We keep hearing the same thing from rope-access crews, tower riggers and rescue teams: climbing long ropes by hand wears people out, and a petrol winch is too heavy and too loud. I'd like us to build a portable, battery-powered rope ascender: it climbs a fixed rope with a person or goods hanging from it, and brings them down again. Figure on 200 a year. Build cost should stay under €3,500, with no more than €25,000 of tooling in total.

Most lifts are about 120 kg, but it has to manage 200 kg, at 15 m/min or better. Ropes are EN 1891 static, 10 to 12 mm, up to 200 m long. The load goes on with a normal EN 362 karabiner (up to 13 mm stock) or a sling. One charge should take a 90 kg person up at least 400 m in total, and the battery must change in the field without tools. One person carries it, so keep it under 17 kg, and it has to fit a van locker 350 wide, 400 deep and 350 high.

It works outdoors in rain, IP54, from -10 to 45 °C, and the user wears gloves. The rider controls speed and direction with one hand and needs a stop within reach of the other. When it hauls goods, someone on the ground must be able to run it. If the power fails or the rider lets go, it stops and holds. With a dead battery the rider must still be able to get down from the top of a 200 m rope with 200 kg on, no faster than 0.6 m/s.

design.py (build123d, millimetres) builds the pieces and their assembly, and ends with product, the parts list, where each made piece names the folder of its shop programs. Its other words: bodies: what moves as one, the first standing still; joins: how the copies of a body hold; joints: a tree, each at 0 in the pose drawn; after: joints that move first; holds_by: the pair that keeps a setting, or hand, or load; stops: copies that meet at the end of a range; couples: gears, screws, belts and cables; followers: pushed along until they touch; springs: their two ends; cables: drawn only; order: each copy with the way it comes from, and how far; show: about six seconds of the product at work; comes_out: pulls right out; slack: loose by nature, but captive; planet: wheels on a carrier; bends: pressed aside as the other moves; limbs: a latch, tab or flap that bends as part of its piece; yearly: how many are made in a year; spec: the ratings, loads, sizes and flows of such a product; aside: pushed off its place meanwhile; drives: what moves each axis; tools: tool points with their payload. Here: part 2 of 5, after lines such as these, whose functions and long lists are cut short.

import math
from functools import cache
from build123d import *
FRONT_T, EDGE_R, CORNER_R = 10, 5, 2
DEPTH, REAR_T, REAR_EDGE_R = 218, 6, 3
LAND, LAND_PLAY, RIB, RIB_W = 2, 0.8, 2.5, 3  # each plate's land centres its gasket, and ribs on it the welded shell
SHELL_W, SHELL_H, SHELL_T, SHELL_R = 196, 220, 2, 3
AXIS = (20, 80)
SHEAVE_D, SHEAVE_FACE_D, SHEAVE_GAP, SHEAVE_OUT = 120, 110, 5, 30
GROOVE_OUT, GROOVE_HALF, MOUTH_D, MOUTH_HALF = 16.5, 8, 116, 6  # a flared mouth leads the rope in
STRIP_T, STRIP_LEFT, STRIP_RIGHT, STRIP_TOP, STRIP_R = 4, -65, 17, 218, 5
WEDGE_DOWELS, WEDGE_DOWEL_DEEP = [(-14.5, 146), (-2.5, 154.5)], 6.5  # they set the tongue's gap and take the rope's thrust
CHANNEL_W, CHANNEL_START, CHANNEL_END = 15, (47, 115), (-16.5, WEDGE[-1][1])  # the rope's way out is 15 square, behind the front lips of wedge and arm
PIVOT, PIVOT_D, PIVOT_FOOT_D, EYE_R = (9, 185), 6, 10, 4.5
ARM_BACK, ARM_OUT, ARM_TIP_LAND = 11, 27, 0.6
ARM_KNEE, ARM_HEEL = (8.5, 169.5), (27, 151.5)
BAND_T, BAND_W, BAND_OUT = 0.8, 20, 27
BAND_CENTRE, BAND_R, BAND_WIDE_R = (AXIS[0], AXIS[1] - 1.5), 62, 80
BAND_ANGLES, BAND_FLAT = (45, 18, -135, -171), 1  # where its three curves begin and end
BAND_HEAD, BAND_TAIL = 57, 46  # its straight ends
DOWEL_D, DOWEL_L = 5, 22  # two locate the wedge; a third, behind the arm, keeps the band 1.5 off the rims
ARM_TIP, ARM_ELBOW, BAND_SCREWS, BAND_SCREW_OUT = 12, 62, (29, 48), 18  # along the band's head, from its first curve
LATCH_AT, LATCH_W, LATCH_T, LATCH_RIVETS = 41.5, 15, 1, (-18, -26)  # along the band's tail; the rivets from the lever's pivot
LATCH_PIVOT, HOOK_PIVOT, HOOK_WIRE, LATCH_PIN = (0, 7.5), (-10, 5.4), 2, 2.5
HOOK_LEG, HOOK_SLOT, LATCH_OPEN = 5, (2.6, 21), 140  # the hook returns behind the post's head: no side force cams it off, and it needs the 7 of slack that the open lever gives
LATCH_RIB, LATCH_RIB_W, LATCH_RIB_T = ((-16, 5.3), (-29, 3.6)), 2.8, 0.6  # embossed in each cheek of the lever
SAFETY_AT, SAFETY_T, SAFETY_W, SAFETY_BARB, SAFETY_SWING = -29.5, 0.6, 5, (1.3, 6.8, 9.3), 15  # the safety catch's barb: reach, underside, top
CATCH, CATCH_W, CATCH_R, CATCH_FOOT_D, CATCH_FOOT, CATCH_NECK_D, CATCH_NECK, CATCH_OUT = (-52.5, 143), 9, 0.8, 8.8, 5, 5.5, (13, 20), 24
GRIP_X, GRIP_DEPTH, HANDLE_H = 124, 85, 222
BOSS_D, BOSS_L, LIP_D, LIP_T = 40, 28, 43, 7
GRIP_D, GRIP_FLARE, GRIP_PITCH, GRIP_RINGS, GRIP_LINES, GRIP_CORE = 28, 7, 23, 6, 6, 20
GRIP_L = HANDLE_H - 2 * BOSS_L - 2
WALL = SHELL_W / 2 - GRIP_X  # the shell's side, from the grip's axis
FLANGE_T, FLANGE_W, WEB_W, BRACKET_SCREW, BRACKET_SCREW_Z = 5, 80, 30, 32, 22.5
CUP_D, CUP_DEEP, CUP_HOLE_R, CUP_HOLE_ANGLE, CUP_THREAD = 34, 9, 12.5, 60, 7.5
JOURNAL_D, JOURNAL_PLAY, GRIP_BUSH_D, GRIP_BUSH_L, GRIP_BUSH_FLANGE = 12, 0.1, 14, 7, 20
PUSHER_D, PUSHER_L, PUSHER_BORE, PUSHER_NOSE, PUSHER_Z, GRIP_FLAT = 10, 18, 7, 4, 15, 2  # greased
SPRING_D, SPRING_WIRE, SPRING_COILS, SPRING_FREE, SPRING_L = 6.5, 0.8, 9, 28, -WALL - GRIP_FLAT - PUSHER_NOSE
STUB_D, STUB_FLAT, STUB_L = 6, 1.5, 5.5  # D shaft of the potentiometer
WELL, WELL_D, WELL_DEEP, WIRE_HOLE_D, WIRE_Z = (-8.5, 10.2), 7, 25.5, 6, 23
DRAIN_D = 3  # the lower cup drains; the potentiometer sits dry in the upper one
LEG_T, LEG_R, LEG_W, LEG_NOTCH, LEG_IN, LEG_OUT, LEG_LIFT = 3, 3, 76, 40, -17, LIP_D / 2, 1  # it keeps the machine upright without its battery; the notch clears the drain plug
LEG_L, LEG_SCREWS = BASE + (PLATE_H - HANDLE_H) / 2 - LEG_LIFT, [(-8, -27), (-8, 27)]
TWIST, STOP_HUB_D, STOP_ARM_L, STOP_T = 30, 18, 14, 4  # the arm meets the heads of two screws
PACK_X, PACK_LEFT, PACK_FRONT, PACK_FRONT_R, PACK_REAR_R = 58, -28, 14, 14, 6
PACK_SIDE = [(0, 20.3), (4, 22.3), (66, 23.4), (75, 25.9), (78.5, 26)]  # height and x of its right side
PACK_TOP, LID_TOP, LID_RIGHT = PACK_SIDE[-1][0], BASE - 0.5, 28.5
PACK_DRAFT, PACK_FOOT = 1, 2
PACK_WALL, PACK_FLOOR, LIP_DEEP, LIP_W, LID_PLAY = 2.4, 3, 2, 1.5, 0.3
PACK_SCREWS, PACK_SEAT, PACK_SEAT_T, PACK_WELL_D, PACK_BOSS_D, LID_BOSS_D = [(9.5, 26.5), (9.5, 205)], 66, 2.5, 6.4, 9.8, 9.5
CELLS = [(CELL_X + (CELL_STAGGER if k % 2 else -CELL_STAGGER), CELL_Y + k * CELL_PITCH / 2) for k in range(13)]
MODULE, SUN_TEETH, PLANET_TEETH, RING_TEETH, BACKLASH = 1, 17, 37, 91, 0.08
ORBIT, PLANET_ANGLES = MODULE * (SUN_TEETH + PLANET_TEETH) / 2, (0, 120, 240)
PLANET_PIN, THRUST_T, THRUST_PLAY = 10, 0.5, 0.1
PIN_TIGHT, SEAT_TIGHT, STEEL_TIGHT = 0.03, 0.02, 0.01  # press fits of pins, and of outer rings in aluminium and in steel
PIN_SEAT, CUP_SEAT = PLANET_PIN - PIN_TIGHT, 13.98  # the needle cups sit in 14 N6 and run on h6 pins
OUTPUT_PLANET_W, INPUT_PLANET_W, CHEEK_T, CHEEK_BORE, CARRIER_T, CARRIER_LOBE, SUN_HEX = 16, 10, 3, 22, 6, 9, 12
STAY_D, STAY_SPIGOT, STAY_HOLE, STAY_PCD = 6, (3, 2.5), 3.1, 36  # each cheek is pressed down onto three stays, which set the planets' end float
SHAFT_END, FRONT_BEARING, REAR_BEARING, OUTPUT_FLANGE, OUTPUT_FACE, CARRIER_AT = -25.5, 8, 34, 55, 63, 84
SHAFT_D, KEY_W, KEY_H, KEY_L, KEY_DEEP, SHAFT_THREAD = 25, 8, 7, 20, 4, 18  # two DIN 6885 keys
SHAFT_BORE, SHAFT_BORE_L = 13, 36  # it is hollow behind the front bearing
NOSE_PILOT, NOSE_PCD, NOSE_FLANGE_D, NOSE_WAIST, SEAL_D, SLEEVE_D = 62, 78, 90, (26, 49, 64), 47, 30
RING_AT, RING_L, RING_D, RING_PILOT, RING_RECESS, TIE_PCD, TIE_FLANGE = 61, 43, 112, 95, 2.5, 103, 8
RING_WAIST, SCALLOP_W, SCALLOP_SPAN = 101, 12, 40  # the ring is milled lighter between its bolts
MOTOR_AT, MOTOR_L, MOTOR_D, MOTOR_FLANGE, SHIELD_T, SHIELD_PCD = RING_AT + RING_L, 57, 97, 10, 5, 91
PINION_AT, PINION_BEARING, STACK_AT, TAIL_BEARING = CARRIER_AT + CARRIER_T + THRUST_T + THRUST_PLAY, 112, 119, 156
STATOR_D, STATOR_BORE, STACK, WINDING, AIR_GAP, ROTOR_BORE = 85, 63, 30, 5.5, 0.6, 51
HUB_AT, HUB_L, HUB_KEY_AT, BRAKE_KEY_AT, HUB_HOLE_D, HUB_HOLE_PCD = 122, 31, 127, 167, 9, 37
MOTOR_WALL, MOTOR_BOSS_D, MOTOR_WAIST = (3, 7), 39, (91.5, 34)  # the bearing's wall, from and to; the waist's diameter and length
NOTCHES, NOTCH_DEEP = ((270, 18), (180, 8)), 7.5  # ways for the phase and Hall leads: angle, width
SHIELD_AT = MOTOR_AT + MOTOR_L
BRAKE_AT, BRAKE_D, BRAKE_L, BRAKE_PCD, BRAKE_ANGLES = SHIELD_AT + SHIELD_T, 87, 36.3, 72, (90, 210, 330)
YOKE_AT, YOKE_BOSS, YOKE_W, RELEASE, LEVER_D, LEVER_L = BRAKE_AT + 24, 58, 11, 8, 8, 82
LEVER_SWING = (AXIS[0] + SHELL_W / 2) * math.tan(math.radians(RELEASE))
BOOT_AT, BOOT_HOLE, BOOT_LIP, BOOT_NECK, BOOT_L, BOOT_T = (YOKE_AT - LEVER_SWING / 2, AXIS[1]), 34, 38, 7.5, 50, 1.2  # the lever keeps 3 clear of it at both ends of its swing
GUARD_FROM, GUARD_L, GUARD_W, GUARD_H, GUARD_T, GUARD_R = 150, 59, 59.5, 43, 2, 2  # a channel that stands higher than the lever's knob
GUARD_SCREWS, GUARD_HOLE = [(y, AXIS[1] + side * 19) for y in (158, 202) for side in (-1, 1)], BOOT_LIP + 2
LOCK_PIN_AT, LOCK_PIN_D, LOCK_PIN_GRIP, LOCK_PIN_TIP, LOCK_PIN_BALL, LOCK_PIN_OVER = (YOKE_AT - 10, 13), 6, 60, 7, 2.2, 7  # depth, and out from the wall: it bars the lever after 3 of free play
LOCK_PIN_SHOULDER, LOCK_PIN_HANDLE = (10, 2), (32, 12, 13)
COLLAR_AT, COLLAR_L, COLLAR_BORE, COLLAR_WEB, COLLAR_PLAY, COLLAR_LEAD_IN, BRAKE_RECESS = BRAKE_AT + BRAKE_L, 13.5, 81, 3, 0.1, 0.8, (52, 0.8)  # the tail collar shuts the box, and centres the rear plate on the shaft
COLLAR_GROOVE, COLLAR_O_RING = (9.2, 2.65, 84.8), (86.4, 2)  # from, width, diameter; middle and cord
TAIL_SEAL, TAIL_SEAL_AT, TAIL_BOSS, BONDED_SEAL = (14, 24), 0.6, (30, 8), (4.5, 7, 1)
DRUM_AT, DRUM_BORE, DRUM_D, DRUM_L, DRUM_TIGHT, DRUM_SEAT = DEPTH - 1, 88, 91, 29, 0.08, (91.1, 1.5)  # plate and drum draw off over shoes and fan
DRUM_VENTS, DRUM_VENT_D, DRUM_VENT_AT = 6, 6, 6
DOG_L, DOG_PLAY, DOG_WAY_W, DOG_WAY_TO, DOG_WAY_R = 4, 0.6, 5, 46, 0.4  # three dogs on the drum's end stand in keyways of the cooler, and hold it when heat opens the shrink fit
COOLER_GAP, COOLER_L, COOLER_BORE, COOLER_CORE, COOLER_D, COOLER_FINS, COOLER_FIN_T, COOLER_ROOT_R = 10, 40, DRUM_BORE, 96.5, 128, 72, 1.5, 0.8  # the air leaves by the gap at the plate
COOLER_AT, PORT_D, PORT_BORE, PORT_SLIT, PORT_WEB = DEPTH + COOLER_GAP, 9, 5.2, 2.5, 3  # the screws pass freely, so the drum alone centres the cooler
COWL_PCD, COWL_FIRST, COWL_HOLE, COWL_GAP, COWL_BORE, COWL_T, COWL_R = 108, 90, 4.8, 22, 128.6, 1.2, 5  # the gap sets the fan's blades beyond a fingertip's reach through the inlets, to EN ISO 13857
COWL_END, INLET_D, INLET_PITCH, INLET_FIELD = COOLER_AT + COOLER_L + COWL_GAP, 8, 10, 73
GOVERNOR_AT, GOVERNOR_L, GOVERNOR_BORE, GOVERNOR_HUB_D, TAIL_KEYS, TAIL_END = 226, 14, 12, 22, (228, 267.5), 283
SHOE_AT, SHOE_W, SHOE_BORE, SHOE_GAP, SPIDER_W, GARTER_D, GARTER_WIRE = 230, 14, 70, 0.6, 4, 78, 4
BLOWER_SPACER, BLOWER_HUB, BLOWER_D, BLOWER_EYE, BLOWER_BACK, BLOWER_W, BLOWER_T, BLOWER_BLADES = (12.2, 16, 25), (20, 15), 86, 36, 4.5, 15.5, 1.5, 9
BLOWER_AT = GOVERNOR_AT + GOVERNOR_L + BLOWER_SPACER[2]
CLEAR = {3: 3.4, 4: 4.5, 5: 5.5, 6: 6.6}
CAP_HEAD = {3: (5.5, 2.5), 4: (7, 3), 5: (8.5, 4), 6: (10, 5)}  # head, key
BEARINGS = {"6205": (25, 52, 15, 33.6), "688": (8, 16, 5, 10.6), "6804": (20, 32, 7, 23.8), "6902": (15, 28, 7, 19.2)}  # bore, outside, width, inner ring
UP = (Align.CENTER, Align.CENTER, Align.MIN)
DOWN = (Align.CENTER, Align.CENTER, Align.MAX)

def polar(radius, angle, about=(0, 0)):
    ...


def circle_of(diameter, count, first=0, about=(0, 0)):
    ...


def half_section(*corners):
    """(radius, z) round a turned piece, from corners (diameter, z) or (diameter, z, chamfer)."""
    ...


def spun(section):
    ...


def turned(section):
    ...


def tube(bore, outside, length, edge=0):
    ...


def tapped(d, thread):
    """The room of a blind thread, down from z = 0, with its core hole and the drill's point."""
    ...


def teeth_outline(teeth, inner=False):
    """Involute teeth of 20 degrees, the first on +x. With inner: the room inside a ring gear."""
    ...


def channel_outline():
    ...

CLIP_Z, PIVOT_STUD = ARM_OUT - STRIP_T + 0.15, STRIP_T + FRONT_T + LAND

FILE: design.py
ARM_POST = half_section((0, -PIVOT_STUD - 9), (6, -PIVOT_STUD - 9, 0.6), (6, -PIVOT_STUD + 1), (4.6, -PIVOT_STUD + 1), (4.6, -PIVOT_STUD + 3), (PIVOT_D - 0.03, -PIVOT_STUD + 3), (PIVOT_D - 0.03, 0), (PIVOT_FOOT_D, 0),
                        (PIVOT_FOOT_D, ARM_BACK - STRIP_T - 0.1, 0.5), (PIVOT_D - 0.05, ARM_BACK - STRIP_T - 0.1), (PIVOT_D - 0.05, CLIP_Z), (5.7, CLIP_Z), (5.7, CLIP_Z + 0.8), (PIVOT_D - 0.05, CLIP_Z + 0.8),
                        (PIVOT_D - 0.05, CLIP_Z + 3.5, 0.4), (0, CLIP_Z + 3.5))


@cache
def make_arm_post():
    return turned(ARM_POST)


def band_curves():
    """Centre, inner radius and both angles of the band's three curves; a short flat lies between two."""
    start, right, left, end = BAND_ANGLES
    wide = [polar(BAND_FLAT, a + side * 90, polar(BAND_R - BAND_WIDE_R, a, BAND_CENTRE)) for a, side in ((right, 1), (left, -1))]
    return [(wide[0], BAND_WIDE_R, start, right), (BAND_CENTRE, BAND_R, right, left), (wide[1], BAND_WIDE_R, left, end)]


def band_head(along, out=0):
    """A place on the band's upper end: along from its first curve, out from its inner face."""
    centre, radius, angle, _ = band_curves()[0]
    return polar(along, angle + 90, polar(radius + out, angle, centre))


def band_tail(along, out=0):
    centre, radius, _, angle = band_curves()[-1]
    return polar(along, angle - 90, polar(radius + out, angle, centre))


def on_band(place, angle, out):
    """A place on the band, with z along its outward normal."""
    return Location(Plane((*place, out), x_dir=(0, 0, 1), z_dir=(*polar(1, angle), 0)))


BAND_MIDDLE = BAND_OUT - BAND_W / 2
BAND_SCREW_PLACES = [on_band(band_head(s, BAND_T), BAND_ANGLES[0], BAND_SCREW_OUT) for s in BAND_SCREWS]
DOWELS = [band_head(BAND_SCREWS[0], -DOWEL_D / 2), *WEDGE_DOWELS]
RIVET_PLACES = [on_band(band_tail(LATCH_AT + s, BAND_T + LATCH_T), BAND_ANGLES[-1], BAND_MIDDLE) for s in LATCH_RIVETS]


@cache
def make_guard_band():
    with BuildPart() as band:
        with BuildSketch(Plane.XY.offset(BAND_OUT - BAND_W)):
            with BuildLine():
                for out in (0, BAND_T):
                    last = band_head(BAND_HEAD, out)
                    for centre, radius, a, b in band_curves():
                        Line(last, polar(radius + out, a, centre))
                        last = ThreePointArc(*[polar(radius + out, angle, centre) for angle in (a, (a + b) / 2, b)]) @ 1
                    Line(last, band_tail(BAND_TAIL, out))
                Line(band_head(BAND_HEAD), band_head(BAND_HEAD, BAND_T))
                Line(band_tail(BAND_TAIL), band_tail(BAND_TAIL, BAND_T))
            make_face()
        extrude(amount=BAND_W, dir=(0, 0, 1))
        with Locations(*BAND_SCREW_PLACES):
            Cylinder(CLEAR[4] / 2, 5, mode=Mode.SUBTRACT)
        with Locations(*RIVET_PLACES):
            Cylinder(LATCH_PIN / 2 + 0.05, 5, mode=Mode.SUBTRACT)
    return band.part


def arm_outline():
    with BuildSketch() as sketch:
        with BuildLine():
            eye = ThreePointArc(*[polar(EYE_R, a, PIVOT) for a in (10, 100, 195)])
            Polyline(eye @ 1, ARM_KNEE, ARM_HEEL, band_head(ARM_TIP, -ARM_TIP_LAND), band_head(ARM_TIP), band_head(ARM_ELBOW), eye @ 0)
        make_face()
        fillet(sketch.vertices().sort_by_distance(band_head(ARM_ELBOW))[0], 6)
    return sketch.sketch


@cache
def make_band_arm():
    with BuildPart() as arm:
        extrude(Pos(0, 0, ARM_BACK) * arm_outline(), ARM_OUT - ARM_BACK, dir=(0, 0, 1))
        extrude(Pos(0, 0, GROOVE_OUT) * channel_outline(), CHANNEL_W / 2, both=True, mode=Mode.SUBTRACT)
        with Locations(PIVOT):
            Hole(PIVOT_D / 2)
        with Locations(*BAND_SCREW_PLACES):
            Cylinder(2, 26, mode=Mode.SUBTRACT)
    return arm.part


@cache
def make_catch_post():
    with BuildPart() as post:
        with BuildSketch(Plane.XY.offset(CATCH_FOOT)):
            RectangleRounded(CATCH_W, CATCH_W, CATCH_R)
        extrude(amount=CATCH_OUT - STRIP_T - CATCH_FOOT)
        Cylinder(CATCH_FOOT_D / 2, CATCH_FOOT, align=UP)
        with BuildSketch(Plane.XY.offset(CATCH_NECK[0] - STRIP_T)):
            Circle(CATCH_W)
            Circle(CATCH_NECK_D / 2, mode=Mode.SUBTRACT)
        extrude(amount=CATCH_NECK[1] - CATCH_NECK[0], mode=Mode.SUBTRACT)
        Hole(CLEAR[3] / 2)
    return post.part


# The bought toggle latch: x along the band, y out from it, z across
LATCH_PLACE = Location((*band_tail(LATCH_AT, BAND_T), BAND_MIDDLE), (0, 0, BAND_ANGLES[-1] - 90))
LEVER_W = LATCH_W - 2 * LATCH_T - 0.4


@cache
def make_latch_base():
    with BuildPart() as base:
        with BuildSketch() as ear:
            Polygon((-3.5, 0), (4, 0), (4, 11), (-3.5, 11), align=None)
            fillet(ear.vertices().group_by(Axis.Y)[-1], 3.4)
            Polygon((-30, 0), (4, 0), (4, LATCH_T), (-30, LATCH_T), align=None)
        extrude(amount=LATCH_W / 2, both=True)
        with Locations((0, LATCH_T + 10)):
            Box(20, 20, LATCH_W - 2 * LATCH_T, mode=Mode.SUBTRACT)
        with Locations(LATCH_PIVOT):
            Cylinder(LATCH_PIN / 2, LATCH_W)
            Cylinder(LATCH_PIN / 2, LEVER_W - 2 * LATCH_T, mode=Mode.SUBTRACT)  # a rivet in each ear: the hook passes between them
        with Locations(*[(*LATCH_PIVOT, side * (LATCH_W / 2 + 0.4)) for side in (-1, 1)]):
            Cylinder(2.1, 0.8)
        with Locations(*[Location((s, 0, 0), (90, 0, 0)) for s in LATCH_RIVETS]):
            Cylinder(LATCH_PIN / 2 + 0.05, 4 * LATCH_T, mode=Mode.SUBTRACT)
    return base.part


@cache
def make_latch_lever():
    with BuildPart() as lever:
        with BuildSketch() as cheek:
            Polygon((3.3, 4.2), (3.3, 10.8), (-4, 10.8), (-31, 6), (-39, 9.3), (-41, 5.7), (-32.5, LATCH_T), (-8, LATCH_T), (-3, 4.2), align=None)
            fillet(cheek.vertices().group_by(Axis.X)[-1], 3.2)
            fillet(cheek.vertices().sort_by(Axis.X)[:2], 1)
        extrude(amount=LEVER_W / 2, both=True)
        with BuildSketch():
            Polygon((5, 0), (5, 12), (-5, 12), (-5, 9.6), (-31, 5), (-42, 9.5), (-42, 0), align=None)
        extrude(amount=LEVER_W / 2 - LATCH_T, both=True, mode=Mode.SUBTRACT)
        for side in (-1, 1):
            with BuildSketch(Plane.XY.offset(side * LEVER_W / 2)):
                SlotCenterPoint((Vector(LATCH_RIB[0]) + Vector(LATCH_RIB[1])) / 2, LATCH_RIB[0], LATCH_RIB_W)
            extrude(amount=side * LATCH_RIB_T, taper=40)
        with Locations((SAFETY_AT + SAFETY_T, 0)):  # the safety catch's window
            Box(4, 24, SAFETY_W + 0.6, align=(Align.MAX, Align.CENTER, Align.CENTER), mode=Mode.SUBTRACT)
        Box(HOOK_SLOT[1], 24, HOOK_SLOT[0], align=(Align.MAX, Align.CENTER, Align.CENTER), mode=Mode.SUBTRACT)  # the hook's way
        with Locations(LATCH_PIVOT, HOOK_PIVOT):
            Hole(LATCH_PIN / 2 + 0.05)
    return lever.part


@cache
def make_latch_catch():  # it springs over the lever's back, and is pushed towards the tail to open
    reach, under, top = SAFETY_BARB
    with BuildPart() as catch:
        with BuildSketch(Plane((SAFETY_AT, 0, 0))):
            Polygon((-SAFETY_T / 2, LATCH_T + SAFETY_T / 2), (SAFETY_T / 2, LATCH_T + SAFETY_T / 2), (SAFETY_T / 2, under), (SAFETY_T / 2 + reach, under), (SAFETY_T / 2, top), (-SAFETY_T / 2, top), align=None)
            with Locations((0, LATCH_T + SAFETY_T / 2)):
                Circle(SAFETY_T / 2)
        extrude(amount=SAFETY_W / 2, both=True)
    return catch.part


@cache
def make_latch_hook():
    neck = (LATCH_PLACE.inverse() * Pos(*CATCH, BAND_MIDDLE)).position
    reach, radius = neck - Vector(HOOK_PIVOT), (CATCH_NECK_D + HOOK_WIRE) / 2
    heading = math.degrees(math.atan2(reach.Y, reach.X) + math.asin(radius / reach.length))
    with BuildPart() as hook:
        with BuildLine() as wire:
            Line(HOOK_PIVOT, polar(radius, heading + 90, (neck.X, neck.Y)))
            bow = ThreePointArc(*[polar(radius, heading + a, (neck.X, neck.Y)) for a in (90, 0, -90)])
            PolarLine(bow @ 1, HOOK_LEG, heading + 180)
        with BuildSketch(Plane(HOOK_PIVOT, z_dir=polar(1, heading))):
            Circle(HOOK_WIRE / 2)
        sweep(path=wire.line)
        with Locations(HOOK_PIVOT):
            Cylinder(2, LEVER_W - 2 * LATCH_T - 0.2)
            Cylinder(LATCH_PIN / 2, LEVER_W + 1)
    return hook.part


# ---------------------------------------------------------------- handle

def lip_outline():
    touch = polar(LIP_D / 2, 45)
    foot = touch[1] + touch[0] - WALL
    with BuildSketch() as sketch:
        with BuildLine():
            ThreePointArc((touch[0], -touch[1]), (LIP_D / 2, 0), touch)
            Polyline(touch, (WALL + 1, foot - 1), (WALL, foot - 1), (WALL, 1 - foot), (WALL + 1, 1 - foot), (touch[0], -touch[1]))
        make_face()
    return sketch.sketch


def boss_outline():
    with BuildSketch() as sketch:
        Circle(BOSS_D / 2)
        with Locations((WALL, 0)):
            Rectangle(FLANGE_T, FLANGE_W, align=(Align.MIN, Align.CENTER))
            Rectangle(-WALL, WEB_W, align=(Align.MIN, Align.CENTER))
        fillet(sketch.vertices().filter_by(lambda v: abs(abs(v.Y) - WEB_W / 2) < 0.01), 5.5)
    return sketch.sketch


CUP_HOLES = [polar(CUP_HOLE_R, side * CUP_HOLE_ANGLE) for side in (-1, 1)]


@cache
def make_handle_bracket():
    with BuildPart() as bracket:
        extrude(lip_outline(), LIP_T, dir=(0, 0, 1))
        extrude(boss_outline(), BOSS_L)
        Cylinder(CUP_D / 2, CUP_DEEP, align=UP, mode=Mode.SUBTRACT)
        Hole(GRIP_BUSH_D / 2)
        with Locations((0, 0, BOSS_L)):
            Cylinder(GRIP_BUSH_FLANGE / 2 + 0.5, 1, align=DOWN, mode=Mode.SUBTRACT)
        with Locations(WELL):
            Cylinder(WELL_D / 2, WELL_DEEP, align=UP, mode=Mode.SUBTRACT)
        with Locations(*[Location((x, y, CUP_DEEP), (180, 0, 0)) for x, y in CUP_HOLES]):
            add(tapped(3, CUP_THREAD), mode=Mode.SUBTRACT)
        with Locations(*LEG_SCREWS):  # threads for the leg; the upper bracket is the same piece
            Cylinder(2.5, LIP_T, align=UP, mode=Mode.SUBTRACT)
        for y, z, d, deep in BRACKET_BORES:
            with Locations(Location((WALL, y, z), (0, 90, 0))):
                Cylinder(d / 2, deep, align=UP, mode=Mode.SUBTRACT)
    return bracket.part


BRACKET_BORES = [(0, PUSHER_Z, PUSHER_D, -WALL), (WELL[1], WIRE_Z, WIRE_HOLE_D, WELL[0] - WALL), *[(side * BRACKET_SCREW, BRACKET_SCREW_Z, CLEAR[5], FLANGE_T) for side in (-1, 1)]]
SHOULDER, JOURNAL_END = HANDLE_H / 2 - BOSS_L - 0.2, HANDLE_H / 2 - CUP_DEEP - 0.3
STUB_END, FLAT_FROM = JOURNAL_END + STUB_L, HANDLE_H / 2 - PUSHER_Z - PUSHER_D / 2 - 0.5
STOP_ARM_Z, STOP_ARM_W = JOURNAL_END + 0.6, 2 * polar(CUP_HOLE_R, CUP_HOLE_ANGLE - TWIST)[1] - CAP_HEAD[3][0]
TOP_END, JOURNAL = STOP_ARM_Z + STOP_T + 0.5, JOURNAL_D - JOURNAL_PLAY
GRIP_SHAFT = half_section((0, -STUB_END), (STUB_D - 0.05, -STUB_END, 0.4), (STUB_D - 0.05, -JOURNAL_END), (JOURNAL, -JOURNAL_END, 0.4), (JOURNAL, -SHOULDER), (GRIP_CORE - 0.05, -SHOULDER, 0.5),
                          (GRIP_CORE - 0.05, SHOULDER, 0.5), (JOURNAL, SHOULDER), (JOURNAL, TOP_END, 0.4), (0, TOP_END))


@cache
def make_grip_shaft():
    with BuildPart() as shaft:
        revolve(spun(GRIP_SHAFT), Axis.Z)
        with Locations(*[(-GRIP_FLAT, 0, side * JOURNAL_END) for side in (-1, 1)]):  # the pushers centre the grip on these flats; the one away from the stub turns the stop arm
            Box(JOURNAL_D, JOURNAL_D, 2 * (JOURNAL_END - FLAT_FROM), align=(Align.MAX, Align.CENTER, Align.CENTER), mode=Mode.SUBTRACT)
        with Locations((-STUB_FLAT, 0, -STUB_END)):
            Box(STUB_D, 2 * STUB_D, 2 * STUB_L, align=(Align.MAX, Align.CENTER, Align.CENTER), mode=Mode.SUBTRACT)
    return shaft.part


def grip_skin():
    """The grip with its core filled."""
    end = [(0, GRIP_L / 2), (BOSS_D - 0.5, GRIP_L / 2), (BOSS_D - 0.5, GRIP_L / 2 - 1), (GRIP_D, GRIP_L / 2 - GRIP_FLARE)]
    rings = [(d, (k - (GRIP_RINGS - 1) / 2) * GRIP_PITCH + z) for k in range(GRIP_RINGS) for d, z in ((GRIP_D, -1.7), (GRIP_D - 2.8, -0.7), (GRIP_D - 2.8, 0.7), (GRIP_D, 1.7))]
    with BuildPart() as grip:
        revolve(spun(half_section(*[(d, -z) for d, z in end], *rings, *end[::-1])), Axis.Z)
        with BuildSketch():
            with PolarLocations(GRIP_D / 2, GRIP_LINES, start_angle=30):
                Polygon((-0.9, -0.3), (0.3, -1.2), (0.3, 1.2), (-0.9, 0.3), align=None)
        extrude(amount=GRIP_L / 2 - GRIP_FLARE - 1, both=True, mode=Mode.SUBTRACT)
    return grip.part


@cache
def make_grip():
    with BuildPart() as grip:
        add(grip_skin())
        Hole(GRIP_CORE / 2)
    return grip.part


PUSHER = half_section((0, 0), (PUSHER_D - 0.15, 0, 0.3), (PUSHER_D - 0.15, PUSHER_L, 0.2), (PUSHER_BORE, PUSHER_L), (PUSHER_BORE, PUSHER_NOSE), (0, PUSHER_NOSE))


@cache
def make_pusher():
    return turned(PUSHER)


@cache
def make_pusher_spring():
    return turned(tube(SPRING_D - 2 * SPRING_WIRE, SPRING_D, SPRING_L))


def d_hole(d, flat, play):
    with BuildSketch() as sketch:
        Circle(d / 2 + play)
        with Locations((-flat - play - 0.03, 0)):
            Rectangle(d, 2 * d, align=(Align.MAX, Align.CENTER), mode=Mode.SUBTRACT)
    return sketch.sketch


def stop_arm_outline():
    with BuildSketch() as sketch:
        Circle(STOP_HUB_D / 2)
        Rectangle(STOP_ARM_L, STOP_ARM_W, align=(Align.MIN, Align.CENTER))
        add(d_hole(JOURNAL_D, GRIP_FLAT, 0.03), mode=Mode.SUBTRACT)
    return sketch.sketch


@cache
def make_stop_arm():
    with BuildPart() as arm:
        extrude(stop_arm_outline(), STOP_T)
    return arm.part


@cache
def make_potentiometer_body():
    with BuildPart() as body:
        with BuildSketch():
            Circle(8)
            for x, y in CUP_HOLES:
                SlotCenterPoint((x / 2, y / 2), (x, y), 7)
        extrude(amount=-1.5)
        Cylinder(8, 6.2, align=DOWN)
        Cylinder(5.05, 5.5, align=DOWN, mode=Mode.SUBTRACT)
        with Locations(*CUP_HOLES):
            Hole(1.6)
    return body.part


@cache
def make_potentiometer_rotor():
    with BuildPart() as rotor:
        with BuildSketch():
            Circle(5)
            add(d_hole(STUB_D, STUB_FLAT, 0), mode=Mode.SUBTRACT)
        extrude(amount=-5.4)
    return rotor.part


@cache
def make_cup_plug():
    return turned(half_section((0, -1), (CUP_D + 2, -1, 0.6), (CUP_D + 2, 0), (CUP_D + 0.4, 0), (CUP_D + 0.4, 4, 0.6), (CUP_D - 3, 4), (CUP_D - 3, 0.5), (0, 0.5)))


@cache
def make_drain_plug():
    with BuildPart() as plug:
        add(make_cup_plug())
        Hole(DRAIN_D / 2)
    return plug.part


@cache
def make_grip_bush():
    return turned(half_section((JOURNAL_D, 0), (GRIP_BUSH_FLANGE, 0), (GRIP_BUSH_FLANGE, -1), (GRIP_BUSH_D, -1), (GRIP_BUSH_D, -GRIP_BUSH_L, 0.4), (JOURNAL_D, -GRIP_BUSH_L)))


@cache
def make_leg():  # z runs up to the lower bracket's face
    with BuildPart() as leg:
        with BuildSketch(Plane.XZ.offset(-LEG_W / 2)) as section:
            Polygon((LEG_IN, -LEG_T), (LEG_OUT - LEG_T, -LEG_T), (LEG_OUT - LEG_T, -LEG_L), (LEG_OUT, -LEG_L), (LEG_OUT, 0), (LEG_IN, 0), align=None)
            for corner, radius in (((LEG_OUT, 0), LEG_R + LEG_T), ((LEG_OUT - LEG_T, -LEG_T), LEG_R)):
                fillet(section.vertices().sort_by_distance(corner)[0], radius)
        extrude(amount=LEG_W)
        fillet(leg.edges().filter_by(Axis.X).group_by(Axis.Z)[0], 8)
        Box(2 * LIP_D, LEG_NOTCH, 2 * (LEG_T + LEG_R + 1), mode=Mode.SUBTRACT)
        with Locations(*LEG_SCREWS):
            Hole(CLEAR[5] / 2)
    return leg.part


# ---------------------------------------------------------------- reducer, motor and brake: z runs back along the drive's axis

BACK = FRONT_T + LAND
CIRCLIP_AT = REAR_BEARING + BEARINGS["6205"][2]
SEAT_D = BEARINGS["6205"][1] - SEAT_TIGHT
NOSE = half_section((SEAL_D, 0, 0.6), (NOSE_PILOT - 0.04, 0, 0.6), (NOSE_PILOT - 0.04, BACK), (NOSE_FLANGE_D, BACK, 0.5), (NOSE_FLANGE_D, NOSE_WAIST[0]), (NOSE_WAIST[2], NOSE_WAIST[0]), (NOSE_WAIST[2], NOSE_WAIST[1]),
                    (NOSE_FLANGE_D, NOSE_WAIST[1]), (NOSE_FLANGE_D, RING_AT - TIE_FLANGE), (RING_D, RING_AT - TIE_FLANGE, 0.5), (RING_D, RING_AT, 0.3), (RING_PILOT - 0.03, RING_AT), (RING_PILOT - 0.03, RING_AT + 2, 0.5),
                    (76, RING_AT + 2), (76, OUTPUT_FLANGE - 1), (SEAT_D, OUTPUT_FLANGE - 1, 0.6), (SEAT_D, CIRCLIP_AT + 2.15), (55, CIRCLIP_AT + 2.15), (55, CIRCLIP_AT), (SEAT_D, CIRCLIP_AT), (SEAT_D, FRONT_BEARING), (SEAL_D, FRONT_BEARING))
NOSE_THREADS, TIE_HOLES = circle_of(NOSE_PCD, 6), circle_of(TIE_PCD, 6, 30)
PIN_HOLES, STAY_HOLES = [polar(ORBIT, a) for a in PLANET_ANGLES], circle_of(STAY_PCD, 3, 60)


@cache
def make_reducer_nose():
    with BuildPart() as nose:
        revolve(spun(NOSE), Axis.Z)
        with Locations(*NOSE_THREADS):
            Cylinder(3, NOSE_WAIST[0] + 1, align=UP, mode=Mode.SUBTRACT)
        with Locations(*TIE_HOLES):
            Hole(CLEAR[5] / 2)
    return nose.part


SHAFT_L, FLANGE_BLANK_D = OUTPUT_FACE - SHAFT_END, 2 * (ORBIT + CARRIER_LOBE) + 2
OUTPUT_SHAFT = half_section((0, 0), (SHAFT_D - 0.03, 0, 0.6), (SHAFT_D - 0.03, FRONT_BEARING - SHAFT_END - 1), (SHAFT_D, FRONT_BEARING - SHAFT_END - 0.5), (SHAFT_D, CIRCLIP_AT - SHAFT_END), (32, CIRCLIP_AT - SHAFT_END),
                            (32, OUTPUT_FLANGE - SHAFT_END), (FLANGE_BLANK_D, OUTPUT_FLANGE - SHAFT_END, 0.5), (FLANGE_BLANK_D, SHAFT_L, 0.5),
                            (16 - STEEL_TIGHT, SHAFT_L, 0.4), (16 - STEEL_TIGHT, SHAFT_L - 5), (SHAFT_BORE, SHAFT_L - 5), (SHAFT_BORE, SHAFT_L - SHAFT_BORE_L), (0, SHAFT_L - SHAFT_BORE_L))


@cache
def make_output_shaft():  # its flange is the second stage's planet carrier
    with BuildPart() as shaft:
        revolve(spun(OUTPUT_SHAFT), Axis.Z)
        extrude(carrier_outline(), SHAFT_L, mode=Mode.INTERSECT)
        for places, d in ((PIN_HOLES, PIN_SEAT), (STAY_HOLES, STAY_HOLE)):
            with Locations(*places):
                Hole(d / 2)
        for side in (-1, 1):
            with BuildSketch(Plane.ZY.offset(side * (SHAFT_D / 2 - KEY_DEEP))):
                SlotCenterToCenter(2 * KEY_L, KEY_W)
            extrude(amount=side * KEY_H, mode=Mode.SUBTRACT)
        with Locations(Location((0, 0, 0), (180, 0, 0))):
            add(tapped(6, SHAFT_THREAD), mode=Mode.SUBTRACT)
    return shaft.part


SPACER = tube(SHAFT_D + 0.2, 32, REAR_BEARING - FRONT_BEARING - BEARINGS["6205"][2], 0.3)
SEAL_SLEEVE = tube(SHAFT_D, SLEEVE_D, FRONT_BEARING + SHEAVE_GAP, 0.5)


@cache
def make_bearing_spacer():
    return turned(SPACER)


@cache
def make_seal_sleeve():
    return turned(SEAL_SLEEVE)


RING_BORE = MODULE * (RING_TEETH - 2) - 1
RING_BLANK = half_section((RING_PILOT, 0, 0.3), (RING_D, 0, 0.4), (RING_D, RING_L, 0.4), (RING_PILOT, RING_L, 0.3), (RING_PILOT, RING_L - RING_RECESS), (RING_BORE, RING_L - RING_RECESS), (RING_BORE, RING_RECESS), (RING_PILOT, RING_RECESS))


def scallops():
    with BuildSketch() as sketch:
        with PolarLocations(0, len(TIE_HOLES)):
            SlotArc(CenterArc((0, 0), (RING_WAIST + SCALLOP_W) / 2, -SCALLOP_SPAN / 2, SCALLOP_SPAN), SCALLOP_W)
    return sketch.sketch


@cache
def make_ring_gear():
    with BuildPart() as ring:
        revolve(spun(RING_BLANK), Axis.Z)
        extrude(teeth_outline(RING_TEETH, inner=True), RING_L, dir=(0, 0, 1), mode=Mode.SUBTRACT)
        extrude(scallops(), RING_L, dir=(0, 0, 1), mode=Mode.SUBTRACT)
        with Locations(*TIE_HOLES):
            Hole(CLEAR[5] / 2)
    return ring.part


def planet_blank(width):
    return half_section((CUP_SEAT, 0, 0.3), (MODULE * (PLANET_TEETH + 2), 0), (MODULE * (PLANET_TEETH + 2), width), (CUP_SEAT, width, 0.3))


def planet(width):
    with BuildPart() as gear:
        extrude(teeth_outline(PLANET_TEETH), width, dir=(0, 0, 1))
        revolve(spun(half_section((0, 0), (CUP_SEAT + 0.6, 0), (CUP_SEAT, 0.3), (CUP_SEAT, width - 0.3), (CUP_SEAT + 0.6, width), (0, width))), Axis.Z, mode=Mode.SUBTRACT)
    return gear.part


@cache
def make_output_planet():
    return planet(OUTPUT_PLANET_W)


@cache
def make_input_planet():
    return planet(INPUT_PLANET_W)


def carrier_outline():
    with BuildSketch() as sketch:
        Polygon(*PIN_HOLES, align=None)
        offset(amount=CARRIER_LOBE)
    return sketch.sketch


@cache
def make_input_carrier():
    with BuildPart() as carrier:
        extrude(carrier_outline(), CARRIER_T)
        with BuildSketch():
            RegularPolygon(SUN_HEX / 2, 6, major_radius=False)
            with Locations(*PIN_HOLES):
                Circle(PIN_SEAT / 2)
            with Locations(*STAY_HOLES):
                Circle(STAY_HOLE / 2)
        extrude(amount=CARRIER_T, mode=Mode.SUBTRACT)
    return carrier.part


@cache
def make_carrier_cheek():
    with BuildPart() as cheek:
        extrude(carrier_outline(), CHEEK_T)
        Hole(CHEEK_BORE / 2)
        for places, d in ((PIN_HOLES, PIN_SEAT), (STAY_HOLES, STAY_HOLE)):
            with Locations(*places):
                Hole(d / 2)
    return cheek.part


def stay(width):
    """Its shoulders are as far apart as a planet of that width, its two washers and its end float."""
    (d, long), span = STAY_SPIGOT, width + 2 * (THRUST_T + THRUST_PLAY)
    return half_section((0, -long), (d, -long, 0.3), (d, 0), (STAY_D, 0), (STAY_D, span), (d, span), (d, span + long, 0.3), (0, span + long))


@cache
def make_output_stay():
    return turned(stay(OUTPUT_PLANET_W))


@cache
def make_input_stay():
    return turned(stay(INPUT_PLANET_W))


SUN_AT, SUN_TIP = OUTPUT_FACE - 5, MODULE * (SUN_TEETH + 2)
SUN_FROM, SUN_TO, SUN_HEX_TIGHT = 5 + THRUST_T + THRUST_PLAY, CARRIER_AT - SUN_AT, 0.03
SUN_STEM = [(0, 0), (8, 0, 0.4), (8, 5), (10, 5), (10, SUN_FROM)]


@cache
def make_sun_gear():
    with BuildPart() as sun:
        revolve(spun(half_section(*SUN_STEM, (0, SUN_FROM))), Axis.Z)
        extrude(Pos(0, 0, SUN_FROM) * teeth_outline(SUN_TEETH), SUN_TO - SUN_FROM, dir=(0, 0, 1))
        with BuildSketch(Plane.XY.offset(SUN_TO)):
            RegularPolygon((SUN_HEX + SUN_HEX_TIGHT) / 2, 6, major_radius=False)
        extrude(amount=CARRIER_T)
    return sun.part


GOVERNOR_CLIP = (BLOWER_AT + BLOWER_HUB[1] + 0.1, 11.5, 1.1)  # DIN 471 groove: from, diameter, width
MOTOR_STEM = [(d, y - PINION_AT, *edge) for d, y, *edge in [(14, PINION_AT + INPUT_PLANET_W), (14, PINION_BEARING - 0.5), (20, PINION_BEARING - 0.5, 0.5), (20, PINION_BEARING + 7), (23.5, PINION_BEARING + 7), (23.5, HUB_AT),
                                                            (20.02, HUB_AT), (20.02, HUB_AT + HUB_L), (19, HUB_AT + HUB_L + 1), (19, TAIL_BEARING), (15.01, TAIL_BEARING), (15.01, TAIL_BEARING + 7.5, 0.4),
                                                            (13.98, TAIL_BEARING + 7.5), (13.98, GOVERNOR_AT, 0.3), (GOVERNOR_BORE - 0.02, GOVERNOR_AT), (GOVERNOR_BORE - 0.02, TAIL_END, 0.3), (0, TAIL_END)]]
MOTOR_KEYS = [(HUB_KEY_AT - PINION_AT, 20, 6, 20, 3.5), (BRAKE_KEY_AT - PINION_AT, 14, 5, 16, 3), *[(y - PINION_AT, GOVERNOR_BORE, 4, 10, 2.5) for y in TAIL_KEYS]]  # from, shaft, width, length, depth; DIN 6885

@cache
def make_motor_shaft():  # the first sun is cut on its nose
    with BuildPart() as shaft:
        extrude(teeth_outline(SUN_TEETH), INPUT_PLANET_W, dir=(0, 0, 1))
        revolve(spun(half_section((0, INPUT_PLANET_W), *MOTOR_STEM)), Axis.Z)
        for z, d, width, length, deep in MOTOR_KEYS:
            with BuildSketch(Plane.ZY.offset(deep - d / 2)):
                with Locations((z + length / 2, 0)):
                    SlotOverall(length, width)
            extrude(amount=-width, mode=Mode.SUBTRACT)
        with Locations((0, 0, GOVERNOR_CLIP[0] - PINION_AT)):
            add(make_ring(GOVERNOR_CLIP[1], 2 * GOVERNOR_BORE, GOVERNOR_CLIP[2]), mode=Mode.SUBTRACT)
    return shaft.part


ROTOR_HUB = half_section((20, 0, 0.5), (ROTOR_BORE - 0.04, 0, 0.5), (ROTOR_BORE - 0.04, HUB_L - 2), (ROTOR_BORE + 4, HUB_L - 2), (ROTOR_BORE + 4, HUB_L, 0.3), (20, HUB_L, 0.5))
HUB_KEYWAY_TO, HUB_HOLES = 12.8, circle_of(HUB_HOLE_PCD, 6, 30)


@cache
def make_rotor_hub():
    with BuildPart() as hub:
        revolve(spun(ROTOR_HUB), Axis.Z)
        Box(HUB_KEYWAY_TO, MOTOR_KEYS[0][2], HUB_L, align=(Align.MIN, Align.CENTER, Align.MIN), mode=Mode.SUBTRACT)
        with Locations(*HUB_HOLES):
            Hole(HUB_HOLE_D / 2)
    return hub.part


MOTOR_BOSS_END, WINDING_ROOM_D = PINION_BEARING + BEARINGS["6804"][2] - MOTOR_AT, STATOR_D - 2.4
MOTOR_HOUSING = half_section((RING_BORE, -2), (RING_PILOT - 0.03, -2, 0.5), (RING_PILOT - 0.03, 0), (RING_D, 0, 0.3), (RING_D, MOTOR_FLANGE, 0.5), (MOTOR_WAIST[0], MOTOR_FLANGE), (MOTOR_WAIST[0], MOTOR_FLANGE + MOTOR_WAIST[1]),
                             (MOTOR_D, MOTOR_FLANGE + MOTOR_WAIST[1]), (MOTOR_D, MOTOR_L, 0.3), (STATOR_D + 0.05, MOTOR_L, 0.5), (STATOR_D + 0.05, STACK_AT - MOTOR_AT), (WINDING_ROOM_D, STACK_AT - MOTOR_AT),
                             (WINDING_ROOM_D, MOTOR_WALL[1]), (MOTOR_BOSS_D, MOTOR_WALL[1]), (MOTOR_BOSS_D, MOTOR_BOSS_END), (32 - SEAT_TIGHT, MOTOR_BOSS_END, 0.4),
                             (32 - SEAT_TIGHT, PINION_BEARING - MOTOR_AT), (28, PINION_BEARING - MOTOR_AT), (28, MOTOR_WALL[0]), (RING_BORE, MOTOR_WALL[0]))
SHIELD_SCREWS, SHIELD_THREAD = circle_of(SHIELD_PCD, 4, 45), 8.5


@cache
def make_motor_housing():
    with BuildPart() as housing:
        revolve(spun(MOTOR_HOUSING), Axis.Z)
        extrude(scallops(), MOTOR_FLANGE, dir=(0, 0, 1), mode=Mode.SUBTRACT)
        with Locations(*TIE_HOLES):
            Cylinder(2.5, MOTOR_FLANGE, align=UP, mode=Mode.SUBTRACT)
        with Locations(*[(x, y, MOTOR_L) for x, y in SHIELD_SCREWS]):
            add(tapped(3, SHIELD_THREAD), mode=Mode.SUBTRACT)
        for angle, width in NOTCHES:
            with Locations(Location((*polar(MOTOR_D / 2, angle), MOTOR_L), (0, 0, angle))):
                Box(20, width, NOTCH_DEEP, align=DOWN, mode=Mode.SUBTRACT)
    return housing.part


END_SHIELD = half_section((28 - STEEL_TIGHT, TAIL_BEARING - SHIELD_AT, 0.4), (36, TAIL_BEARING - SHIELD_AT, 0.4), (36, -2), (STATOR_D, -2, 0.5), (STATOR_D, 0), (MOTOR_D, 0), (MOTOR_D, SHIELD_T, 0.4), (24, SHIELD_T),
                          (24, TAIL_BEARING + 7.2 - SHIELD_AT), (28 - STEEL_TIGHT, TAIL_BEARING + 7.2 - SHIELD_AT))
BRAKE_SCREWS = [polar(BRAKE_PCD / 2, a) for a in BRAKE_ANGLES]


@cache
def make_end_shield():  # the brake's disc rubs on its back
    with BuildPart() as shield:
        revolve(spun(END_SHIELD), Axis.Z)
        with Locations(*SHIELD_SCREWS):
            Hole(CLEAR[3] / 2)
        with Locations(*BRAKE_SCREWS):
            Hole(2)
    return shield.part


@cache
def make_stator():
    with BuildPart() as stack:
        revolve(spun(tube(STATOR_BORE, STATOR_D, STACK)), Axis.Z)
        with PolarLocations(STATOR_BORE / 2, 18):
            Box(2.4, 1.2, STACK, align=UP, mode=Mode.SUBTRACT)
    return stack.part


@cache
def make_windings():
    with BuildPart() as windings:
        for z, way in ((0, -1), (STACK, 1)):
            revolve(spun(half_section((STATOR_BORE + 2.6, z), (STATOR_D - 4.4, z), (STATOR_D - 4.4, z + way * WINDING, 1.6), (STATOR_BORE + 2.6, z + way * WINDING, 1.6))), Axis.Z)
        with Locations((0, 0, -WINDING), (0, 0, STACK + WINDING)):
            with PolarLocations((STATOR_D + STATOR_BORE) / 4, 18, start_angle=10):
                Box(12, 1, 1.5 * WINDING, mode=Mode.SUBTRACT)
    return windings.part


@cache
def make_hall_board():
    with BuildPart() as board:
        with BuildSketch():
            SlotArc(CenterArc((0, 0), 35.3, 162, 36), 6.8)
        extrude(amount=1.2)
        with PolarLocations(STATOR_BORE / 2 + 0.65, 3, start_angle=168, angular_range=24, endpoint=True):
            Box(1, 2.8, WINDING - 0.2, align=DOWN)
    return board.part


@cache
def make_rotor():
    with BuildPart() as rotor:
        revolve(spun(tube(ROTOR_BORE, STATOR_BORE - 2 * AIR_GAP, STACK + 4)), Axis.Z)
        with PolarLocations(STATOR_BORE / 2 - AIR_GAP, 20):
            Box(6, 0.5, STACK + 4, align=UP, mode=Mode.SUBTRACT)
    return rotor.part


@cache
def make_brake_body():
    with BuildPart() as body:
        revolve(spun(half_section((25, 11.2), (BRAKE_D, 11.2), (BRAKE_D, BRAKE_L, 0.9), (BRAKE_RECESS[0], BRAKE_L), (BRAKE_RECESS[0], BRAKE_L - BRAKE_RECESS[1]), (25, BRAKE_L - BRAKE_RECESS[1]))), Axis.Z)
        with Locations(*BRAKE_SCREWS):
            Cylinder(4, 12, align=UP)
            Hole(2.15)
        with Locations(*[Location((0, side * (BRAKE_D / 2 + 2), YOKE_AT - BRAKE_AT), (90, 0, 0)) for side in (-1, 1)]):
            Cylinder(2.5, 8)
        with Locations(Location((0, 0, YOKE_AT - BRAKE_AT)) * Pos(-BRAKE_D / 2 - 1.5, 0, YOKE_W / 2)):  # the yoke rests on this lug
            Box(5, 10, 3, align=UP)
    return body.part


@cache
def make_brake_armature():
    with BuildPart() as plate:
        with Locations((0, 0, 6)):
            Cylinder(BRAKE_D / 2 - 0.5, 5, align=UP)
        with Locations(Location((0, 0, YOKE_AT - BRAKE_AT), (0, -RELEASE, 0)) * Pos(-BRAKE_D / 2 - 3.5, 0, -YOKE_W / 2)):  # and ends its swing on this one
            Box(3, 10, 5, align=DOWN)
        with Locations((-BRAKE_D / 2 - 0.5, 0, 7.5)):
            Box(5, 10, 3, align=UP)
        Hole(12.5)
        with Locations(*BRAKE_SCREWS):
            Hole(4.1)
    return plate.part


@cache
def make_brake_disc():
    with BuildPart() as disc:
        revolve(spun(half_section((14, 0), (62, 0), (62, 6), (24, 6), (24, 18), (14, 18))), Axis.Z)
        Box(9.3, 5, 18, align=(Align.MIN, Align.CENTER, Align.MIN), mode=Mode.SUBTRACT)
    return disc.part


@cache
def make_brake_yoke():  # the hand release; it draws the armature back inside the unit
    with BuildPart() as yoke:
        Cylinder(BRAKE_D / 2 + 5, YOKE_W)
        with Locations(Location((-BRAKE_D / 2, 0, 0), (0, -90, 0))):
            Cylinder(5, YOKE_BOSS - BRAKE_D / 2, align=UP)
        Hole(BRAKE_D / 2 + 2)
        with Locations((6, 0, 0)):
            Box(BRAKE_D, 2 * BRAKE_D, 12, align=(Align.MIN, Align.CENTER, Align.CENTER), mode=Mode.SUBTRACT)
        Cylinder(2.55, 2 * BRAKE_D, rotation=(90, 0, 0), mode=Mode.SUBTRACT)
        with Locations(Location((-YOKE_BOSS, 0, 0), (0, 90, 0))):
            Cylinder(3, 11, align=UP, mode=Mode.SUBTRACT)
    return yoke.part


RELEASE_LEVER = half_section((0, -9), (6, -9, 0.6), (6, -2), (4.6, -2), (4.6, 0), (LEVER_D, 0), (LEVER_D, LEVER_L), (4.6, LEVER_L), (4.6, LEVER_L + 2), (6, LEVER_L + 2), (6, LEVER_L + 9, 0.6), (0, LEVER_L + 9))


@cache
def make_release_lever():
    return turned(RELEASE_LEVER)


@cache
def make_ball_knob():  # DIN 319, 20 x M6
    with BuildPart() as knob:
        with Locations((0, 0, 8)):
            Sphere(10)
        split(bisect_by=Plane.XY)
        Cylinder(3, 10, align=UP, mode=Mode.SUBTRACT)
    return knob.part


@cache
def make_lever_boot():  # it sits in the wall like a grommet, z inward, and its neck grips the lever
    bore, neck = BOOT_HOLE / 2 - 1.5, BOOT_NECK / 2
    with BuildPart() as boot:
        for wall, mode in ((BOOT_T, Mode.ADD), (0, Mode.SUBTRACT)):
            for centre, radius in (((0, 0, SHELL_T + 1.5), bore), ((0, LEVER_SWING / 2, BOOT_L - 3), neck), ((0, LEVER_SWING / 2, BOOT_L), neck)):
                with BuildSketch(Plane(centre)):
                    Circle(radius + wall)
            loft(ruled=True, mode=mode)
        revolve(spun(half_section((2 * bore, -1.5), (BOOT_LIP, -1.5, 0.5), (BOOT_LIP, 0), (BOOT_HOLE + 0.3, 0), (BOOT_HOLE + 0.3, SHELL_T), (BOOT_HOLE + 2, SHELL_T), (BOOT_HOLE, SHELL_T + 1.5), (2 * bore, SHELL_T + 1.5))), Axis.Z)
    return boot.part


GUARD_HOLES = [((h - AXIS[1], y), CLEAR[4]) for y, h in GUARD_SCREWS] + [((0, BOOT_AT[0]), GUARD_HOLE)]
GUARD_CORNER_R, LANYARD_AT = 8, (GUARD_FROM + 9, 30)
GUARD_PIN_HOLES = [(LOCK_PIN_AT, LOCK_PIN_D + 0.2), (LANYARD_AT, 2)]


@cache
def make_lever_guard():  # x runs up the wall, y is the depth and z points out
    with BuildPart() as guard:
        with BuildSketch(Plane.XZ.offset(-GUARD_FROM)):
            with Locations((0, GUARD_H)):
                RectangleRounded(GUARD_W, 2 * GUARD_H, GUARD_R + GUARD_T)
                RectangleRounded(GUARD_W - 2 * GUARD_T, 2 * (GUARD_H - GUARD_T), GUARD_R, mode=Mode.SUBTRACT)
                Rectangle(GUARD_W, GUARD_H, align=(Align.CENTER, Align.MIN), mode=Mode.SUBTRACT)
        extrude(amount=-GUARD_L)
        fillet(guard.edges().filter_by(Axis.X).group_by(Axis.Z)[-1], GUARD_CORNER_R)
        for place, d in GUARD_HOLES:
            with Locations(place):
                Hole(d / 2)
        for place, d in GUARD_PIN_HOLES:
            with Locations(Location((0, *place), (0, 90, 0))):
                Hole(d / 2)
    return guard.part


LOCK_BALL_Z = -LOCK_PIN_GRIP - LOCK_PIN_BALL / 2


@cache
def make_lock_pin():
    with BuildPart() as pin:
        revolve(spun(half_section((0, -LOCK_PIN_GRIP - LOCK_PIN_TIP), (LOCK_PIN_D, -LOCK_PIN_GRIP - LOCK_PIN_TIP, 0.9), (LOCK_PIN_D, 0), (LOCK_PIN_SHOULDER[0], 0), LOCK_PIN_SHOULDER, (0, LOCK_PIN_SHOULDER[1]))), Axis.Z)
        with Locations(Location((0, 0, LOCK_BALL_Z), (0, 90, 0))):
            Hole(LOCK_PIN_BALL / 2 + 0.03)
    return pin.part


@cache
def make_lock_ball():
    with BuildPart() as ball:
        Sphere(LOCK_PIN_BALL / 2)
    return ball.part


@cache
def make_lock_pin_handle():  # with the button that frees the balls
    length, width, high = LOCK_PIN_HANDLE
    with BuildPart() as handle:
        with BuildSketch(Plane.XY.offset(LOCK_PIN_SHOULDER[1])):
            SlotOverall(length, width)
        extrude(amount=high)
        fillet(handle.edges().filter_by(Plane.XY), 1.5)
        with Locations((0, 0, LOCK_PIN_SHOULDER[1] + high)):
            Cylinder(3, 3.5, align=UP)
    return handle.part


COLLAR_D, COLLAR_SPIGOT = DRUM_BORE - COLLAR_PLAY, BRAKE_RECESS[0] - COLLAR_PLAY
COLLAR = half_section((18, -0.6), (COLLAR_SPIGOT, -0.6), (COLLAR_SPIGOT, 0), (COLLAR_D, 0), (COLLAR_D, COLLAR_GROOVE[0]), (COLLAR_GROOVE[2], COLLAR_GROOVE[0]), (COLLAR_GROOVE[2], sum(COLLAR_GROOVE[:2])),
                      (COLLAR_D, sum(COLLAR_GROOVE[:2])), (COLLAR_D, COLLAR_L, 0.5), (COLLAR_BORE, COLLAR_L), (COLLAR_BORE, COLLAR_WEB), (TAIL_BOSS[0], COLLAR_WEB), TAIL_BOSS,
                      (TAIL_SEAL[1], TAIL_BOSS[1], 0.4), (TAIL_SEAL[1], TAIL_SEAL_AT), (18, TAIL_SEAL_AT))


@cache
def make_tail_collar():
    with BuildPart() as collar:
        revolve(spun(COLLAR), Axis.Z)
        with Locations(*BRAKE_SCREWS):
            Hole(CLEAR[4] / 2)
    return collar.part


DRUM = tube(DRUM_BORE, DRUM_D, DRUM_L + DOG_L, 0.3)
DRUM_VENT_ANGLES = [90 + 360 * k / DRUM_VENTS for k in range(DRUM_VENTS)]  # the lowest drains it
COWL_SCREWS = circle_of(COWL_PCD, 3, COWL_FIRST)
COOLER_SEAT = DRUM_AT + DRUM_L - COOLER_AT


def keyways(width):
    """One lies under each of the cooler's screw ports."""
    with BuildSketch() as sketch:
        with PolarLocations(DOG_WAY_TO, len(COWL_SCREWS), COWL_FIRST):
            Rectangle(2 * DOG_WAY_W, width, align=(Align.MAX, Align.CENTER))
    return sketch.sketch


@cache
def make_governor_drum():  # the shoes' track; its thin free end centres it in the rear plate, and passes little heat
    with BuildPart() as drum:
        revolve(spun(DRUM), Axis.Z)
        with BuildSketch(Plane.XY.offset(DRUM_L)):
            Circle(DOG_WAY_TO + 1)
            add(keyways(DOG_WAY_W - DOG_PLAY), mode=Mode.SUBTRACT)
        extrude(amount=DOG_L, mode=Mode.SUBTRACT)
        for angle in DRUM_VENT_ANGLES:
            with Locations(Rot(0, 0, angle) * Location((DRUM_BORE / 2, 0, DRUM_VENT_AT), (0, 90, 0))):
                Cylinder(DRUM_VENT_D / 2, 2 * (DRUM_D - DRUM_BORE), mode=Mode.SUBTRACT)
    return drum.part


def cooler_section():
    """Each of its three screw ports takes the place of three fins."""
    each_port = COOLER_FINS // len(COWL_SCREWS)
    with BuildSketch() as sketch:
        Circle(COOLER_CORE / 2)
        with Locations(*[Rot(0, 0, COWL_FIRST + 360 * k / COOLER_FINS) for k in range(COOLER_FINS) if 1 < k % each_port < each_port - 1]):
            SlotOverall(COOLER_D / 2, COOLER_FIN_T, align=(Align.MIN, Align.CENTER))
        with PolarLocations(COWL_PCD / 2, len(COWL_SCREWS), COWL_FIRST):
            Circle(PORT_D / 2)
            Rectangle(PORT_D, PORT_WEB, align=(Align.MAX, Align.CENTER))
            Circle(PORT_BORE / 2, mode=Mode.SUBTRACT)
            Rectangle(PORT_D, PORT_SLIT, align=(Align.MIN, Align.CENTER), mode=Mode.SUBTRACT)
        Circle(COOLER_BORE / 2, mode=Mode.SUBTRACT)
        add(keyways(DOG_WAY_W), mode=Mode.SUBTRACT)
        fillet(sketch.vertices().filter_by(lambda v: math.hypot(v.X, v.Y) < DOG_WAY_TO + 1), DOG_WAY_R)
        fillet(sketch.vertices().filter_by(lambda v: abs(math.hypot(v.X, v.Y) - COOLER_CORE / 2) < 0.01), COOLER_ROOT_R)
    return sketch.sketch


@cache
def make_drum_cooler():  # a slice of a finned extrusion, shrunk onto the drum and keyed to it
    with BuildPart() as cooler:
        extrude(cooler_section(), COOLER_L, dir=(0, 0, 1))
        Cylinder((DRUM_D - DRUM_TIGHT) / 2, COOLER_SEAT, align=UP, mode=Mode.SUBTRACT)
    return cooler.part


COWL_L = COWL_END - COOLER_AT
INLETS = [p for row in range(-4, 5) for k in range(-4, 5) for p in [((k + row % 2 / 2) * INLET_PITCH, row * polar(INLET_PITCH, 60)[1])] if math.hypot(*p) < INLET_FIELD / 2]


@cache
def make_cowl():  # it leads the fan's air along the fins, and keeps fingers off both; z runs from the inside of its lid
    with BuildPart() as cowl:
        for wall, mode in ((COWL_T, Mode.ADD), (0, Mode.SUBTRACT)):
            with BuildSketch(Plane.XZ) as section:
                with Locations((0, COWL_L)):
                    Rectangle(COWL_BORE / 2 + wall, COWL_L + wall, align=(Align.MIN, Align.MAX))
                fillet(section.vertices().group_by(Axis.Y)[0].sort_by(Axis.X)[-1], COWL_R + wall)
            revolve(axis=Axis.Z, mode=mode)
        for places, d in ((INLETS, INLET_D), (COWL_SCREWS, COWL_HOLE)):
            with Locations(*places):
                Hole(d / 2)
    return cowl.part


@cache
def make_governor_hub():
    with BuildPart() as hub:
        revolve(spun(tube(GOVERNOR_BORE, GOVERNOR_HUB_D, GOVERNOR_L)), Axis.Z)
        with BuildSketch(Plane.XY.offset(SHOE_AT - GOVERNOR_AT)):
            with PolarLocations(GOVERNOR_HUB_D / 2 - 1, 3):
                Rectangle(DRUM_BORE / 2 - GOVERNOR_HUB_D / 2 - 2, SPIDER_W, align=(Align.MIN, Align.CENTER))
        extrude(amount=GOVERNOR_AT + GOVERNOR_L - SHOE_AT)
        Box(7.8, MOTOR_KEYS[2][2], GOVERNOR_L, align=(Align.MIN, Align.CENTER, Align.MIN), mode=Mode.SUBTRACT)
    return hub.part


@cache
def make_governor_shoe():  # with its lining, at rest on the hub's arms
    with BuildPart() as shoe:
        revolve(spun(tube(SHOE_BORE, DRUM_BORE - 2 * SHOE_GAP, SHOE_W)), Axis.Z, 120)
        with PolarLocations(0, 3):
            Box(DRUM_BORE, SPIDER_W, SHOE_W, align=(Align.MIN, Align.CENTER, Align.MIN), mode=Mode.SUBTRACT)
        with Locations((0, 0, SHOE_W - GARTER_WIRE)):
            add(make_ring(GARTER_D - GARTER_WIRE, GARTER_D + GARTER_WIRE + 1.6, GARTER_WIRE), mode=Mode.SUBTRACT)
    return shoe.part


@cache
def make_drum_fan():  # its blades are radial, so it blows on the way up and down
    with BuildPart() as fan:
        with Locations((0, 0, BLOWER_BACK)):
            Cylinder(BLOWER_D / 2, BLOWER_T, align=UP)
            with PolarLocations(BLOWER_EYE / 2, BLOWER_BLADES):
                Box((BLOWER_D - BLOWER_EYE) / 2 - 0.5, BLOWER_T, BLOWER_W, align=(Align.MIN, Align.CENTER, Align.MIN))
        Cylinder(BLOWER_HUB[0] / 2, BLOWER_HUB[1], align=UP)
        Hole(GOVERNOR_BORE / 2)
        Box(7.8, MOTOR_KEYS[2][2], BLOWER_HUB[1], align=(Align.MIN, Align.CENTER, Align.MIN), mode=Mode.SUBTRACT)
    return fan.part


# ---------------------------------------------------------------- battery: x from its rail, y and z as in the product

def taper(z):
    """How far a drafted wall stands in at that height."""
    return max(0, PACK_TOP - z) * math.tan(math.radians(PACK_DRAFT))


def pack_section(z, right, inset=0, shrink=0):
    inset += taper(z)
    with BuildSketch(Plane.XY.offset(z)) as sketch:
        with Locations((PACK_LEFT + inset, PACK_FRONT + inset)):
            Rectangle(right - PACK_LEFT - inset, DEPTH - PACK_FRONT - 2 * inset, align=(Align.MIN, Align.MIN))
        fillet(sketch.vertices().group_by(Axis.Y)[0], PACK_FRONT_R - shrink)
        fillet(sketch.vertices().group_by(Axis.Y)[-1], PACK_REAR_R - shrink)
    return sketch.sketch


def room_section(z, right, inset=0):
    return pack_section(z, right - PACK_WALL - inset, PACK_WALL + inset, PACK_WALL + inset)


def drafted(d, top, bottom):
    """A pin or boss of diameter d at its top."""
    return turned(half_section((0, bottom), (d + 2 * (taper(bottom) - taper(top)), bottom), (d, top), (0, top)))


HOLDER_Y = CELLS[6][1]
BOSS_TOP = PACK_SEAT + PACK_SEAT_T


def battery_room():
    with BuildPart() as room:
        loft([room_section(PACK_FLOOR, PACK_SIDE[1][1], 1.2), room_section(PACK_FLOOR + 1.5, PACK_SIDE[1][1]), *[room_section(*row) for row in PACK_SIDE[2:]]], ruled=True)
        with Locations(*PACK_SCREWS):
            add(drafted(PACK_BOSS_D, BOSS_TOP, 0), mode=Mode.SUBTRACT)
    return room.part
